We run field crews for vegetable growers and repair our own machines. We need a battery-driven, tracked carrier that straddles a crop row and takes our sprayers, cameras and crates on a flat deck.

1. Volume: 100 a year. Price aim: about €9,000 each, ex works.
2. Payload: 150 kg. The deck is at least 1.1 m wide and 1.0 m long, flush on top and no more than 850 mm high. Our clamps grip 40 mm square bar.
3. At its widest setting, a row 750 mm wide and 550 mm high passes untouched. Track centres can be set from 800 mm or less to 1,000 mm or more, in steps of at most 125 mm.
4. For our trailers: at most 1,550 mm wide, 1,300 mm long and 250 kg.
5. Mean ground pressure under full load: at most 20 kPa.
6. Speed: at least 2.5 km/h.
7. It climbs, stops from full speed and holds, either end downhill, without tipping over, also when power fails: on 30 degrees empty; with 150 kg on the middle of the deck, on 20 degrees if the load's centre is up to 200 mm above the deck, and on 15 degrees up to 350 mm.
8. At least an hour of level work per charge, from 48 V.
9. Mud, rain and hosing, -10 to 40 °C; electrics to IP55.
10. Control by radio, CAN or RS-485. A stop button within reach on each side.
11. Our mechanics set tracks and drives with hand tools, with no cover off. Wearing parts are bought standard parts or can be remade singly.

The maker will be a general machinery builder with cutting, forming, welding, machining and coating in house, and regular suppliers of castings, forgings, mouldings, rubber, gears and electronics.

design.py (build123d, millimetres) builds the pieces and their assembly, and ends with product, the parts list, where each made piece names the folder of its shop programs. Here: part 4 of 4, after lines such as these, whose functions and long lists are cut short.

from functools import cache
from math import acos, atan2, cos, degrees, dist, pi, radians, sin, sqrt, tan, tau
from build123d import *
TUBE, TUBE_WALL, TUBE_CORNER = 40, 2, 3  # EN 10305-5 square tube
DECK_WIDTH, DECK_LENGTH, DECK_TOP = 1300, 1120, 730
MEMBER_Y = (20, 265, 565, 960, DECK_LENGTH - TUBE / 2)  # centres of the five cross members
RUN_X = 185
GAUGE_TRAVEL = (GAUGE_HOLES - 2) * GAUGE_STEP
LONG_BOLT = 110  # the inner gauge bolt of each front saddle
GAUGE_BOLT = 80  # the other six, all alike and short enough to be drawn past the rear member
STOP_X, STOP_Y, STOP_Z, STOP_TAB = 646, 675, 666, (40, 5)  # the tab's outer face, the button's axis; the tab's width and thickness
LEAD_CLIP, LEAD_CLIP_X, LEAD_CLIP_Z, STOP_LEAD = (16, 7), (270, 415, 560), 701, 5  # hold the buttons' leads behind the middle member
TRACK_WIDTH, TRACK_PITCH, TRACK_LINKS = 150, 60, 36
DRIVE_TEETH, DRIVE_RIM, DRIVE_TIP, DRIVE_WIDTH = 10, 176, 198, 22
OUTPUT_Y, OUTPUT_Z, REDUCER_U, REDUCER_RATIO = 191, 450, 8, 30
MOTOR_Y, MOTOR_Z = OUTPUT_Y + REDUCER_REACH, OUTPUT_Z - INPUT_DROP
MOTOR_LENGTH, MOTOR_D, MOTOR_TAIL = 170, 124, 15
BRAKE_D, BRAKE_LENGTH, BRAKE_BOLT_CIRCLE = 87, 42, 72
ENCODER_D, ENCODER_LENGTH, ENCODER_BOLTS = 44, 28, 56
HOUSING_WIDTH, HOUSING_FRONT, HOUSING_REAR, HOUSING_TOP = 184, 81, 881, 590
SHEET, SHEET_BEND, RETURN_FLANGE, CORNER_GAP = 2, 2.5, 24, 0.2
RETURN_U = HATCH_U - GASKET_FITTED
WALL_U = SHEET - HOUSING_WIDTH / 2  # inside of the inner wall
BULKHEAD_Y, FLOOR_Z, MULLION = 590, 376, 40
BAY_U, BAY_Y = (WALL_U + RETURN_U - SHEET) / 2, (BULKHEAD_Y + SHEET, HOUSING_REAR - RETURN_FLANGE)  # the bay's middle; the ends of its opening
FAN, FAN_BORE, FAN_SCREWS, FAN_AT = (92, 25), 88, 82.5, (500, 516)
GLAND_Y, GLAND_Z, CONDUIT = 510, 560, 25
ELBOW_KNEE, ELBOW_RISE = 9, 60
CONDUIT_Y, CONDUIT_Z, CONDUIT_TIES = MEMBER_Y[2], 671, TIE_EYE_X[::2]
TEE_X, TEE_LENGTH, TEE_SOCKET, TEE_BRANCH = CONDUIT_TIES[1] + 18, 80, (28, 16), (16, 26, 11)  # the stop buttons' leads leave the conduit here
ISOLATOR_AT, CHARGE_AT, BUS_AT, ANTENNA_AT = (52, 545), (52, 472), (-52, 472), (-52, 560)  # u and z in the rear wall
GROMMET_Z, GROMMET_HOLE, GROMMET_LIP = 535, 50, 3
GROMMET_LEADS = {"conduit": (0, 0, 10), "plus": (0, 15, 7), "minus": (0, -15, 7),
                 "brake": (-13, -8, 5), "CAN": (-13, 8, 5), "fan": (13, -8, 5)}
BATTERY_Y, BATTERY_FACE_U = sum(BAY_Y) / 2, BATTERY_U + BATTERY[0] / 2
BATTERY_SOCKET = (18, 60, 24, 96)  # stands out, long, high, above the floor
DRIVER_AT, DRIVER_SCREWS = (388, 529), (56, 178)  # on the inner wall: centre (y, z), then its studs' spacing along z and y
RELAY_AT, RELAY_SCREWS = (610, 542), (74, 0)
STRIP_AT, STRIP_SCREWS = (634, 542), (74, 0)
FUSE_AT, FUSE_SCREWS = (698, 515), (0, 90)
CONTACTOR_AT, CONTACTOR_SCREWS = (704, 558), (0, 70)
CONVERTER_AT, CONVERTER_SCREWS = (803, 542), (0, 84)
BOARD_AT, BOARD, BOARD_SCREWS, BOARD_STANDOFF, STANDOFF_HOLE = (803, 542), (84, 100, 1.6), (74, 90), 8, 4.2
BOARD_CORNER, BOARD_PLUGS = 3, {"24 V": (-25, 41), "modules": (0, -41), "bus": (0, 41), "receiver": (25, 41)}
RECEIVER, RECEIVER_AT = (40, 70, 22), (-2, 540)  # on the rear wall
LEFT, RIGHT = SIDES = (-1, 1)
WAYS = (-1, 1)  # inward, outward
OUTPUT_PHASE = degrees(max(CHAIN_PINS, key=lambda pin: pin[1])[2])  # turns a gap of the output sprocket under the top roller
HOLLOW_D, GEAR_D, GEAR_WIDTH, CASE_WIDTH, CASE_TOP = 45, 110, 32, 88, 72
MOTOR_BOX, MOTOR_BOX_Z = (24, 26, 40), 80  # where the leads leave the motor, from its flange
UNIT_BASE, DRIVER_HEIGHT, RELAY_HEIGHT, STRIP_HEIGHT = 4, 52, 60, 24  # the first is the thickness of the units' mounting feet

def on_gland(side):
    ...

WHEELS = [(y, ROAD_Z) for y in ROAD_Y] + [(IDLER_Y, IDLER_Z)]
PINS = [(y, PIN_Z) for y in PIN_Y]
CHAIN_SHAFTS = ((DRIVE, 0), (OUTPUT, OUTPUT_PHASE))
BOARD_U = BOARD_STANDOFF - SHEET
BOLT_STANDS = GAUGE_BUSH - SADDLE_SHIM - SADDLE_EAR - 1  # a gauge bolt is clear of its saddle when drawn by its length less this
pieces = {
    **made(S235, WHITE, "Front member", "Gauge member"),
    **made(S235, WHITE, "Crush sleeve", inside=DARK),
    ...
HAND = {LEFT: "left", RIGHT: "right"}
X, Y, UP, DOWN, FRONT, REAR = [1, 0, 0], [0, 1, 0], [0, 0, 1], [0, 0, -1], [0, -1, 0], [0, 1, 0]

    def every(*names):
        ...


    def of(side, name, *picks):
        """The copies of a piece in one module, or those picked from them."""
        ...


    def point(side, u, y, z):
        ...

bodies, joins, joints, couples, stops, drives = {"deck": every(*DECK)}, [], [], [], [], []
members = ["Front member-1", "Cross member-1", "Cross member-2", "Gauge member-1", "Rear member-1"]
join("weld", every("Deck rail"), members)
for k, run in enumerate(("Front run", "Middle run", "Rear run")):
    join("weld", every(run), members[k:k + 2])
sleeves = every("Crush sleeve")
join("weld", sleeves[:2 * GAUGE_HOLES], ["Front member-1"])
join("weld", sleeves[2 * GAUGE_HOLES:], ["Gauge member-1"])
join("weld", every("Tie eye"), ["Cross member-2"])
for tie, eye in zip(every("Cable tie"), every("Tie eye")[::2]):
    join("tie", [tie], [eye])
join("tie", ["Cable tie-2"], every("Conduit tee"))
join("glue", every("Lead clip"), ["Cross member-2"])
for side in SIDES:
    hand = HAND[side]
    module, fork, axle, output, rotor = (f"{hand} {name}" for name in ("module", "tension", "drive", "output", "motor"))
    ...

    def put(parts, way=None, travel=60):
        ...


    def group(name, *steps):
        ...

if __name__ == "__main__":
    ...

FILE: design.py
    def module_steps(side):
        hand, out, inward = HAND[side], [side, 0, 0], [-side, 0, 0]
        each = lambda *names: [copy for name in names for copy in of(side, name)]
        pick = lambda name, *picks: of(side, name, *picks)
        made_up = lambda *names: [f"@{hand} {name}" for name in names]

        def led(parts, *moves):
            """moves: (u, y, z), from its place outward."""
            return {"put": parts, "path": [[side * u, y, z] for u, y, z in moves]}

        def from_each_side(name, travel=60):
            parts = each(name)
            return put(parts[0::2], inward, travel), put(parts[1::2], out, travel)

        def roller(name, shaft, wheel, size, k, spacers):
            rings = lambda n: pick(f"{size} bearing inner", 2 * k + n) + pick(f"{size} bearing outer", 2 * k + n)
            return group(f"{hand} {name}", put(pick(f"{size} hub", k)), put(wheel, out, 140), put(shaft, out, 160), put(rings(0), inward, 100), put(rings(1), out, 100),
                         put(spacers[:1], inward, 100), put(spacers[1:], out, 100))

        def nose(k):
            """The pin comes from the cheek's side, the rest of the stack from the middle of the track."""
            way, back = ((out, inward), (inward, out))[k]
            rings = lambda n: pick("Nose bearing inner", 2 * k + n) + pick("Nose bearing outer", 2 * k + n)
            return group(f"{hand} nose {k + 1}", put(pick("Nose hub", k)), put(pick("Nose roller", k), back), put(rings(1), back), put(pick("Nose pin", k), back), put(pick("Nose ring", 2 * k + 1), way),
                         put(rings(0), way), put(pick("Nose ring", 2 * k), way), put(pick("Nose washer", k), way), put(pick("Nose bolt", k), way))

        drive_rings = lambda k: pick("Drive bearing inner", k) + pick("Drive bearing outer", k)
        radial = lambda phase: [0, cos(radians(phase)), sin(radians(phase))]
        wheels = [roller(f"wheel {k + 1}", pick("Wheel axle", k), each("Road roller", "Idler")[k:k + 1], "Wheel", k, each("Road spacer", "Idler spacer")[2 * k:2 * k + 2]) for k in range(len(WHEELS))]
        pins = [roller(f"pin {k + 1}", pick("Cross pin", k), pick("Carrier roller", k), "Carrier", k, each("Carrier sleeve", "Fork sleeve")[2 * k:2 * k + 2]) for k in range(len(PINS))]
        return [
            group(f"{hand} frame", put(each("Frame top")), put(pick("End block", 0), FRONT), put(pick("End block", 1), REAR), put(each("Side plate"), inward), put(each("Outer plate"), out),
                  put(each("Sill"), UP), put(each("Jack stop", "Guard post"), out)),
            group(f"{hand} trestle", put(each("Tie tube")), put(pick("Post", 0), FRONT), put(pick("Post", 1), REAR), put(each("Foot plate"), DOWN), put(each("Gusset"), UP, 50),
                  put(each("Saddle seat"), UP), put(each("Saddle ear"), UP), put(each("Tapped ear"), UP), put(each("Saddle shim"), UP)),
            *(group(f"{hand} bushed bolt {k + 1}", put([bolt]), put(pick("Gauge bush", k), (REAR, FRONT)[k // 2], LONG_BOLT + 10)) for k, bolt in enumerate(each("Long gauge bolt", "Gauge bolt"))),
            *wheels, *pins, nose(0), nose(1),
            group(f"{hand} tensioner", put(each("Tension bar")), put(each("Tension screw"), FRONT, 130), put(each("Tension lock nut"), REAR, 120), put(each("Tension nut"), REAR, 70)),
            group(f"{hand} drive axle", put(each("Drive axle")), put(each("Hub key"), REAR), put(each("Hub"), out, 200), put(each("Hub set screw"), FRONT, 30),
                  put(each("Drive wheel"), out, 160), put(each("Wheel bush"), out), put(each("Backing ring"), out, 140), put(each("Wheel screw"), out), put(drive_rings(0), inward)),
            group(f"{hand} flange", put(pick("Bearing flange", 1)), put(drive_rings(1), inward, 30), put(each("Circlip"), inward, 20)),
            group(f"{hand} carriage", put(pick("Roller cheek", 0)), put(pick("Bearing flange", 0), inward), put(pick("Flange screw", 0, 1), inward), put(pick("Fork plate", 0), out),
                  *(put([f"@{g['group']}"], out) for g in wheels + pins), put(made_up("tensioner"), out), put(made_up("nose 1"), out), led(made_up("drive axle"), (22, 0, 0), (0, -220, 0)), put(made_up("nose 2"), out, 130),
                  put(pick("Fork plate", 1), out), put(pick("Roller cheek", 1), out, 80), put(made_up("flange"), out, 80), put(pick("Flange screw", 2, 3), out),
                  *from_each_side("Axle washer"), *from_each_side("Axle bolt"), *from_each_side("Fork washer"), *from_each_side("Fork screw"), *from_each_side("Frame spacer")),
            group(f"{hand} running gear", put(made_up("carriage")), {"put": each("Track"), "in_place": "wound"}),
            group(f"{hand} keyed shaft", put(each("Output shaft")), put(each("Reducer key"), radial(OUTPUT_PHASE)), put(drive_rings(2), out, 80)),
            group(f"{hand} shoe", put(each("Shoe")), put(each("Shoe web"), UP), put(each("Jack lug"), DOWN)),
            group(f"{hand} gear motor", put(each("Reducer case", "Reducer output", "Reducer input")), put(made_up("keyed shaft"), out, 130), put(pick("End washer", 2), inward), put(pick("End bolt", 2), inward),
                  put(each("Cartridge"), out, 80), put(each("Reducer bracket"), inward, 110), put(made_up("shoe"), out, 110), put(each("Reducer screw"), inward), put(each("Cartridge screw"), out),
                  put(each("Motor", "Rotor"), REAR, 70), put(each("Motor screw"), REAR, 170), put(each("Brake", "Brake disc"), REAR, 80), put(each("Brake screw"), REAR),
                  put(each("Encoder", "Encoder disc"), REAR), put(each("Encoder screw"), REAR)),
            group(f"{hand} jack", put(each("Jack bolt")), put(each("Jack nut"), FRONT)),
            group(f"{hand} guard", put(each("Chain guard")), put(each("Guard rim"), inward)),
            group(f"{hand} panel", put(each("Panel")), put(each("Unit stud", "Standoff"), inward, 20), put(each("Contactor", "Fuse", "Terminal strip", "Converter", "Safety relay"), out),
                  put(each("Unit nut"), out), put(each("Controller board"), out), put(each("Board screw"), out)),
            group(f"{hand} liner", put(each("Bay liner")), put(each("Battery guide"), UP), put(each("Guide nut"), inward, 20)),
            group(f"{hand} rail", put(each("Hatch rail")), put(each("Rail nut"), inward, 20)),
            group(f"{hand} foot", put(each("Housing foot")), put(each("Housing nut"), UP, 20)),
            # The housing is wired complete on the bench, through its open side. Only the gear motor's, the lid's and the pack's plugs are made later.
            group(f"{hand} housing", put(each("Left housing", "Right housing")), led(each("Clinch nut"), (-10, 0, 0), (0, 0, -240)), put(each("Wall stud"), inward, 20),
                  put(made_up("liner"), DOWN, 240), put(made_up("rail"), out), put(made_up("foot"), DOWN),
                  put(each("Driver"), out, 200), put(each("Driver nut"), out), led(made_up("panel"), (14, 0, 0), (0, 0, -22), (180, 0, 0)), put(each("Wall nut"), out),
                  put(each("Grommet"), FRONT, 20), put(each("Conduit elbow"), inward), put(each("Elbow nut"), out, 30),
                  put(pick("Panel seal", 1) + each("Link seal"), REAR), put(each("Charge socket", "Bus socket", "Antenna"), REAR),
                  led(pick("Panel nut", 1) + each("Bus socket nut", "Antenna nut"), (0, -30, 0), (12, 0, 0), (0, -15, -20), (170, 0, 0)), led(each("Receiver"), (0, -40, -20), (130, 0, 0)),
                  led(pick("Panel seal", 0), (0, -50, 0), (80, 0, 0)), led(each("Isolator"), (0, -70, 0), (0, 0, -10), (80, 0, 0)), put(pick("Panel nut", 0), REAR)),
            group(f"{hand} lid", put(each("Motor lid")), put(each("Fan"), inward), put(each("Fan screw"), out), put(each("Fan nut"), inward)),
            group(f"{hand} hatch", put(each("Battery hatch")), put(each("Hatch gasket"), inward), put(each("Hatch spacer"), inward)),
            group(f"{hand} module", put(made_up("frame")), put(made_up("gear motor"), UP, 160), put(made_up("jack"), REAR, 50),
                  put(each("Bracket washer"), DOWN, 230), put(each("Shoe bush"), DOWN, 230), put(each("Bracket bolt", "Shoe bolt"), DOWN, 230),
                  put(made_up("housing"), UP, 240), put(each("Housing screw"), DOWN, 230), put(made_up("trestle"), out, 200), put(each("Foot screw"), UP),
                  led(made_up("running gear"), (0, -62, 0), (0, 0, -200)), put(each("Pin shim"), DOWN, 60), put(each("Flange shim"), FRONT, 100),
                  *from_each_side("Pin washer"), *from_each_side("Pin bolt"), put(pick("Flange bolt", 0, 1, 2, 3), inward), put(pick("Flange bolt", 4, 5, 6, 7), out),
                  put(each("Sprocket spacer"), out), *(put(pick("Sprocket key", 2 * k + n), radial(phase + 180 * n), 10) for k, (_, phase) in enumerate(CHAIN_SHAFTS) for n in range(2)),
                  put(each("Axle sprocket", "Output sprocket"), out), put(pick("End washer", 0, 1), out), put(pick("End bolt", 0, 1), out), {"put": each("Chain"), "in_place": "wound"},
                  led(each("Shaft cover"), (0, 200, 0), (60, 0, 0)), put(each("Cover screw"), out), put(made_up("lid"), out), put(each("Lid screw"), out),
                  put(made_up("guard"), out, 80), put(each("Guard washer"), out), put(each("Guard screw"), out),
                  put(each("Battery"), out, 180), put(each("Battery screw"), out), put(made_up("hatch"), out), put(each("Hatch screw"), out)),
        ]

    order = [
        group("deck", put(members[:1]), put(["Deck rail-1"], [-1, 0, 0]), put(["Deck rail-2"], X), put(members[4:], REAR), put(members[1:4], UP), put(every("Front run", "Middle run", "Rear run"), UP),
              put(sleeves, FRONT), put(every("Stop tab", "Tie eye"), DOWN),
              *(put(of(side, name), [way * side, 0, 0]) for name, way in (("Stop button", 1), ("Stop button nut", -1)) for side in SIDES), put(every("Lead clip"), REAR, 20)),
        *module_steps(LEFT), *module_steps(RIGHT),
        put(["@deck"]), put(["@left module"], DOWN), put(["@right module"], DOWN),
        *(put([f"@{hand} bushed bolt {k}"], FRONT, LONG_BOLT + 20) for hand in HAND.values() for k in (1, 2)),
        *({"put": [f"@{hand} bushed bolt {k}"], "path": [[0, GAUGE_BOLT - BOLT_STANDS, 0], [0, 0, 60]]} for hand in HAND.values() for k in (3, 4)),
        put(every("Conduit tee"), DOWN),
        {"put": every("Cable tie"), "in_place": "tied"},
    ]

    # ============================================================ cables
    def cable(d, finish, points):
        """points: (body, place, heading); without a heading it runs from the place before toward the next."""
        chord = lambda k: [b - a for a, b in zip(points[k - 1][1], points[k + 1][1])]
        return {"d": d, "finish": finish, "through": [[body, list(place), [round(v, 3) for v in Vector(*(way or chord(k))).normalized()]] for k, (body, place, way) in enumerate(points)]}

    def in_module(side, *points):
        """From (u, y, z) or (u, y, z, heading)."""
        return [(f"{HAND[side]} module", point(side, *p[:3]), p[3:] and [side * p[3][0], *p[3][1:]]) for p in points]

    def backward(points):
        return [(body, place, way and [-v for v in way]) for body, place, way in points[::-1]]

    def lead(side, d, colour, *points):
        return cable(d, f"{colour} plastic", in_module(side, *points))

    def sealed(name, heading=REAR):
        """Where a lead passes the bulkhead's grommet."""
        u, z, _ = GROMMET_LEADS[name]
        return [(BAY_U + u, BULKHEAD_Y + SHEET / 2 + way * heading[1] * (GROMMET_LIP + 2), GROMMET_Z + z, heading) for way in WAYS]

    # Rails
    #   48 V, each module: its pack (60 A, 100 A peak) - fuse 70 A - isolator - contactor - its driver (50 A, 70 A peak), in 10 mm2 leads
    #   24 V 5 A: isolated converter, fed from the left isolator - terminal strips - controller board, safety relay and both fans; 3.5 A in all
    #   5 V and 3.3 V: regulators on the controller board, for its chips and the receiver; each driver feeds its Hall sensors and encoder
    # Loads and inputs
    #   motor: three 6 mm2 phases to its driver; Hall sensors, encoder and the reducer's thermistor: a lead each to its driver
    #   brake (0.85 A) and contactor coil (0.25 A): the board's 24 V - a delayed contact of the safety relay for each kind - board (J2.3, J2.5) - terminal strips -
    #     both coils - switch on the board (J2.4, J2.6). Each pair's diode and clamp lie across those two pins, in the coils' loop whichever side opens.
    #   fan (0.4 A): terminal strip
    #   stop: each of the safety relay's two channels passes both stop buttons and the receiver, which opens at the transmitter's stop button or a lost link.
    #     It is a stop of category 1. The relay's instant contact (J2.2) has the board ramp both drivers down at 1 m/s2, in 0.8 s and 0.33 m, and close the brakes
    #     at standstill; a driver that hears nothing for 0.1 s ramps down by itself. After 1.2 s the delayed contacts drop both contactors and both brakes whatever
    #     the board does, until the transmitter's reset key is pressed. A short between the channels acts like a button. Only a loss of supply closes the brakes at speed.
    #   driver: isolated CAN, whose pair and own ground core go to the terminal strip; the two packs share no conductor
    #   conduit: eight cores from strip to strip: 24 V and ground, CAN, and a pair each for brake and coil; a pair for each stop channel from the right strip
    #     to the tee, where they are spliced in series through the four-core leads of the two buttons
    #   receiver and bus socket (CAN, RS-485): controller board, with a TVS array at each bus plug; antenna: receiver; charge socket: its pack's protection board
    # Heat, a module at rated torque and full speed: motor 180 W, reducer 100, driver 55, brake and fan 30. The fan's 70 m3/h through the slots
    # take that out at a rise of 16 K. Each driver cuts back by the thermistors of motor and reducer. The pack lies behind the bulkhead,
    # and warms by 13 K in the half hour that it lasts at that load. The board's lamp is for service, with the hatch off.
    OUT, IN = [1, 0, 0], [-1, 0, 0]
    # The conduit is as long as the widest gauge needs. Its two outer ties are opened before the gauge is changed; what is then spare is laid in a level bight
    # on each side of the tee, and tied to the inner eye there. The ties are drawn at the widest setting only
    in_elbow = lambda side, along: (f"{HAND[side]} module", tuple((on_gland(side) * Pos(0, along, ELBOW_KNEE + along)).position), None)
    rising = lambda side, onward: [(*in_elbow(side, 4)[:2], [-side, 0.5, 0.87]), (*in_elbow(side, 20)[:2], [-side, 0.5, 0.87]),
                                   (f"{HAND[side]} module", (CONDUIT_TIES[1 + side], CONDUIT_Y, CONDUIT_Z), onward)]
    in_tee = lambda way: [("deck", (TEE_X + way * (TEE_LENGTH / 2 - deep), CONDUIT_Y, CONDUIT_Z), X) for deep in (TEE_SOCKET[1] - 2, -2)[::way]]
    left_span = rising(LEFT, [1, 0, -0.05]) + [("deck", (-116, 570, 638), X)] + in_tee(-1)
    right_span = in_tee(1) + backward(rising(RIGHT, [-1, 0.2, 0]))
    strip = lambda z, heading=IN: (WALL_U + SHEET + STRIP_HEIGHT, STRIP_AT[0], z, heading)
    to_strip = lambda side: in_module(side, (-78, GLAND_Y, GLAND_Z, OUT), *sealed("conduit"), (-40, STRIP_AT[0], 542, IN), strip(542))
    cables = [cable(CONDUIT, "black plastic", left_span), cable(CONDUIT, "black plastic", right_span),
              cable(10, "black plastic", backward(to_strip(LEFT)) + left_span[1:] + right_span[:-1] + to_strip(RIGHT))]

    def stop_lead(side):
        """From the tee, under the rear run and along the back of the middle member, to that side's button."""
        x, back, onward = TEE_X + side * STOP_LEAD / 2, MEMBER_Y[2] + TUBE / 2, [side, 0, 0]
        clip = lambda k: ((side * LEAD_CLIP_X[k], back + LEAD_CLIP[1] - STOP_LEAD / 2 - 0.5, LEAD_CLIP_Z), onward)
        points = [((x, CONDUIT_Y + TEE_BRANCH[1] / 2, CONDUIT_Z), REAR), ((x, CONDUIT_Y + TEE_BRANCH[1], CONDUIT_Z), REAR), ((x + side * 24, back + 42, 680), onward),
                  ((side * (RUN_X + TUBE / 2), back + 14, 686), onward), clip(0), clip(1), clip(2),
                  ((side * 588, back + 24, 690), REAR), ((side * 582, STOP_Y - 26, 672), REAR), ((side * (STOP_X - 38), STOP_Y, STOP_Z), onward)]
        return cable(STOP_LEAD, "black plastic", [("deck", *p) for p in points])

    cables += [stop_lead(side) for side in SIDES]
    driver = lambda y, heading=IN: (WALL_U + DRIVER_HEIGHT, y, DRIVER_AT[1], heading)
    outlet = lambda u, y: (REDUCER_U + u, MOTOR_Y + MOTOR_BOX_Z + y, MOTOR_Z + (MOTOR_D + MOTOR_BOX[0]) / 2, UP)
    pack = lambda y, heading=UP: (BATTERY_FACE_U + BATTERY_SOCKET[0] / 2, BATTERY_Y + y, FLOOR_Z + BATTERY_SOCKET[3] + BATTERY_SOCKET[2] / 2, heading)
    fuse = lambda way, heading: (-54, FUSE_AT[0] + way * 26, FUSE_AT[1], heading)
    contactor = lambda way, heading: (-34, CONTACTOR_AT[0] + way * 13, CONTACTOR_AT[1], heading)
    isolator = lambda way, heading: (ISOLATOR_AT[0] + way * 13, 832, ISOLATOR_AT[1], heading)
    for side in SIDES:
        cables += [
            lead(side, 7, "red", pack(10), (45, 728, 514, [-1, -0.4, 0]), fuse(-1, IN)),  # pack to fuse
            lead(side, 7, "red", fuse(1, OUT), (10, 756, 530), isolator(-1, REAR)),  # fuse to isolator
            lead(side, 7, "red", isolator(1, FRONT), (40, 745, 554), contactor(1, IN)),  # isolator to contactor
            lead(side, 7, "red", contactor(-1, OUT), (-2, 655, 554, FRONT), *sealed("plus", FRONT), (6, 500, 546, FRONT), driver(440)),  # contactor to driver
            lead(side, 7, "black", pack(-10), (62, 690, 512, [-0.6, -1, 0]), *sealed("minus", FRONT), (-2, 500, 524, FRONT), driver(455)),  # pack's minus to the driver
            # The motor's two leads lie in loops, so that the gear motor slides through the chain's whole take-up
            lead(side, 9, "orange", outlet(6, -6), (43, 385, DRIVER_AT[1], OUT), (72, 356, DRIVER_AT[1], FRONT), (43, 327, DRIVER_AT[1], IN), driver(327)),  # phases
            lead(side, 4, "grey", outlet(0, 10), (8, 401, DRIVER_AT[1], UP), (-8, 398, 545, IN), driver(394)),  # Hall sensors
            lead(side, 4, "grey", (REDUCER_U, 537, MOTOR_Z + ENCODER_D / 2, UP), (10, 500, 506, FRONT), (4, 440, 512, [0, -1, 0.3]), driver(410)),  # encoder
            lead(side, 4, "grey", (REDUCER_U, 220, OUTPUT_Z + CASE_TOP, UP), (6, 262, 546, REAR), driver(317)),  # reducer's thermistor
            lead(side, 5, "black", (REDUCER_U, 502, MOTOR_Z + BRAKE_D / 2, UP), *sealed("brake"), (-36, STRIP_AT[0], 525, IN), strip(525)),  # brake
            lead(side, 5, "purple", driver(425, OUT), (-15, 470, 546, REAR), *sealed("CAN"), (-36, STRIP_AT[0], 553, IN), strip(553)),  # driver's CAN pair and ground
            lead(side, 5, "black", (RETURN_U - FAN[1], 526, 552, IN), (34, 544, 542), *sealed("fan"), (-24, STRIP_AT[0], 517, IN), strip(517)),  # fan
            lead(side, 4, "black", (-50, CONTACTOR_AT[0] - 26, CONTACTOR_AT[1], FRONT), (-46, 652, 564, FRONT), strip(568)),  # contactor coil
            lead(side, 6, "black", (CHARGE_AT[0], 858, CHARGE_AT[1], FRONT), (76, 815, CHARGE_AT[1], FRONT), (76, BATTERY_Y + BATTERY_SOCKET[1] / 2, CHARGE_AT[1], FRONT)),  # charge socket
        ]
    plug = {name: (WALL_U + SHEET + BOARD_U + BOARD[2] + 10, BOARD_AT[0] + y, BOARD_AT[1] - x, IN) for name, (x, y) in BOARD_PLUGS.items()}
    converter = lambda z, heading: (-56, CONVERTER_AT[0] - 34, z, heading)
    relay = lambda z, heading: (WALL_U + SHEET + RELAY_HEIGHT, RELAY_AT[0] + 6, z, heading)
    receiver = lambda u, z: (RECEIVER_AT[0] + u, HOUSING_REAR - SHEET - RECEIVER[2], z, FRONT)
    cables += [
        lead(LEFT, 4, "red", contactor(1, OUT), (-16, 740, 562, REAR), converter(562, IN)),  # plus to the converter
        lead(LEFT, 4, "black", converter(520, OUT), (40, 740, 506), pack(-10, DOWN)),  # its return to the pack's plug
        lead(LEFT, 5, "red", converter(542, OUT), (-16, 735, 538, FRONT), (-16, 670, 536, FRONT), strip(533)),  # 24 V pair to the strip
        lead(RIGHT, 4, "red", strip(572, OUT), (-16, 668, 576, REAR), (-24, 800, 574, REAR), plug["24 V"]),  # 24 V pair to the board
        lead(RIGHT, 4, "grey", strip(533, OUT), (-18, 668, 536, REAR), (-18, 728, 538, REAR), plug["modules"]),  # strip to the board's switches and CAN
        lead(RIGHT, 3, "grey", relay(570, OUT), (-18, 626, 572, REAR), (-28, 636, 572, IN), strip(572)),  # safety relay's supply and stop channels to the strip
        lead(RIGHT, 4, "orange", relay(543, OUT), (-8, 640, 543, REAR), (-12, 730, 545, REAR), plug["modules"]),  # its three contacts to the board
        lead(RIGHT, 4, "yellow", receiver(10, 565), (4, 760, 576, FRONT), (-4, 640, 574, FRONT), relay(566, IN)),  # radio stop and reset
        lead(RIGHT, 3, "black", receiver(-8, 517), (-30, 840, 517, IN), plug["receiver"]),  # receiver
        lead(RIGHT, 3, "black", receiver(-12, ANTENNA_AT[1]), (-30, 845, ANTENNA_AT[1], IN), (ANTENNA_AT[0], 868, ANTENNA_AT[1], REAR)),  # antenna
        lead(RIGHT, 5, "purple", (BUS_AT[0], 858, BUS_AT[1], FRONT), (-44, 838, 500, UP), plug["bus"]),  # bus socket
    ]

    def drive_to(distance, seconds):
        turned_by = distance / (DRIVE_TEETH * TRACK_PITCH) * 360
        return {"move": {"roll": distance, "left drive": turned_by, "right drive": turned_by}, "seconds": seconds}

    def gauge_bolts(drawn):
        return {"move": {joint["name"]: joint["range"][drawn] for joint in joints if joint["type"] == "screw"}, "seconds": 0.6}

    show = [drive_to(900, 2), gauge_bolts(True), {"move": {"left gauge": GAUGE_TRAVEL, "right gauge": GAUGE_TRAVEL}, "seconds": 1.2}, gauge_bolts(False), drive_to(0, 2)]

    product = {
        "name": "Tracked gantry chassis platform",
        "yearly": 100,
        "pieces": pieces,
        "bodies": bodies,
        "joins": joins,
        "joints": joints,
        "stops": stops,
        "couples": couples,
        "drives": drives,
        "rolls": {"along": FRONT, "wheels": []},
        "tools": [{"on": "Cross member-2", "at": [0, MEMBER_Y[2], DECK_TOP], "payload_kg": 150}],
        "carries": [{"on": every("Cross member", "Middle run"), "newtons": 1500}],
        "cables": cables,
        "order": order,
        "show": show,
        "spec": {"size": [None, 1140, DECK_TOP], "grams": 218000, "volts": 48, "watts": 4000, "ip": 55},
    }
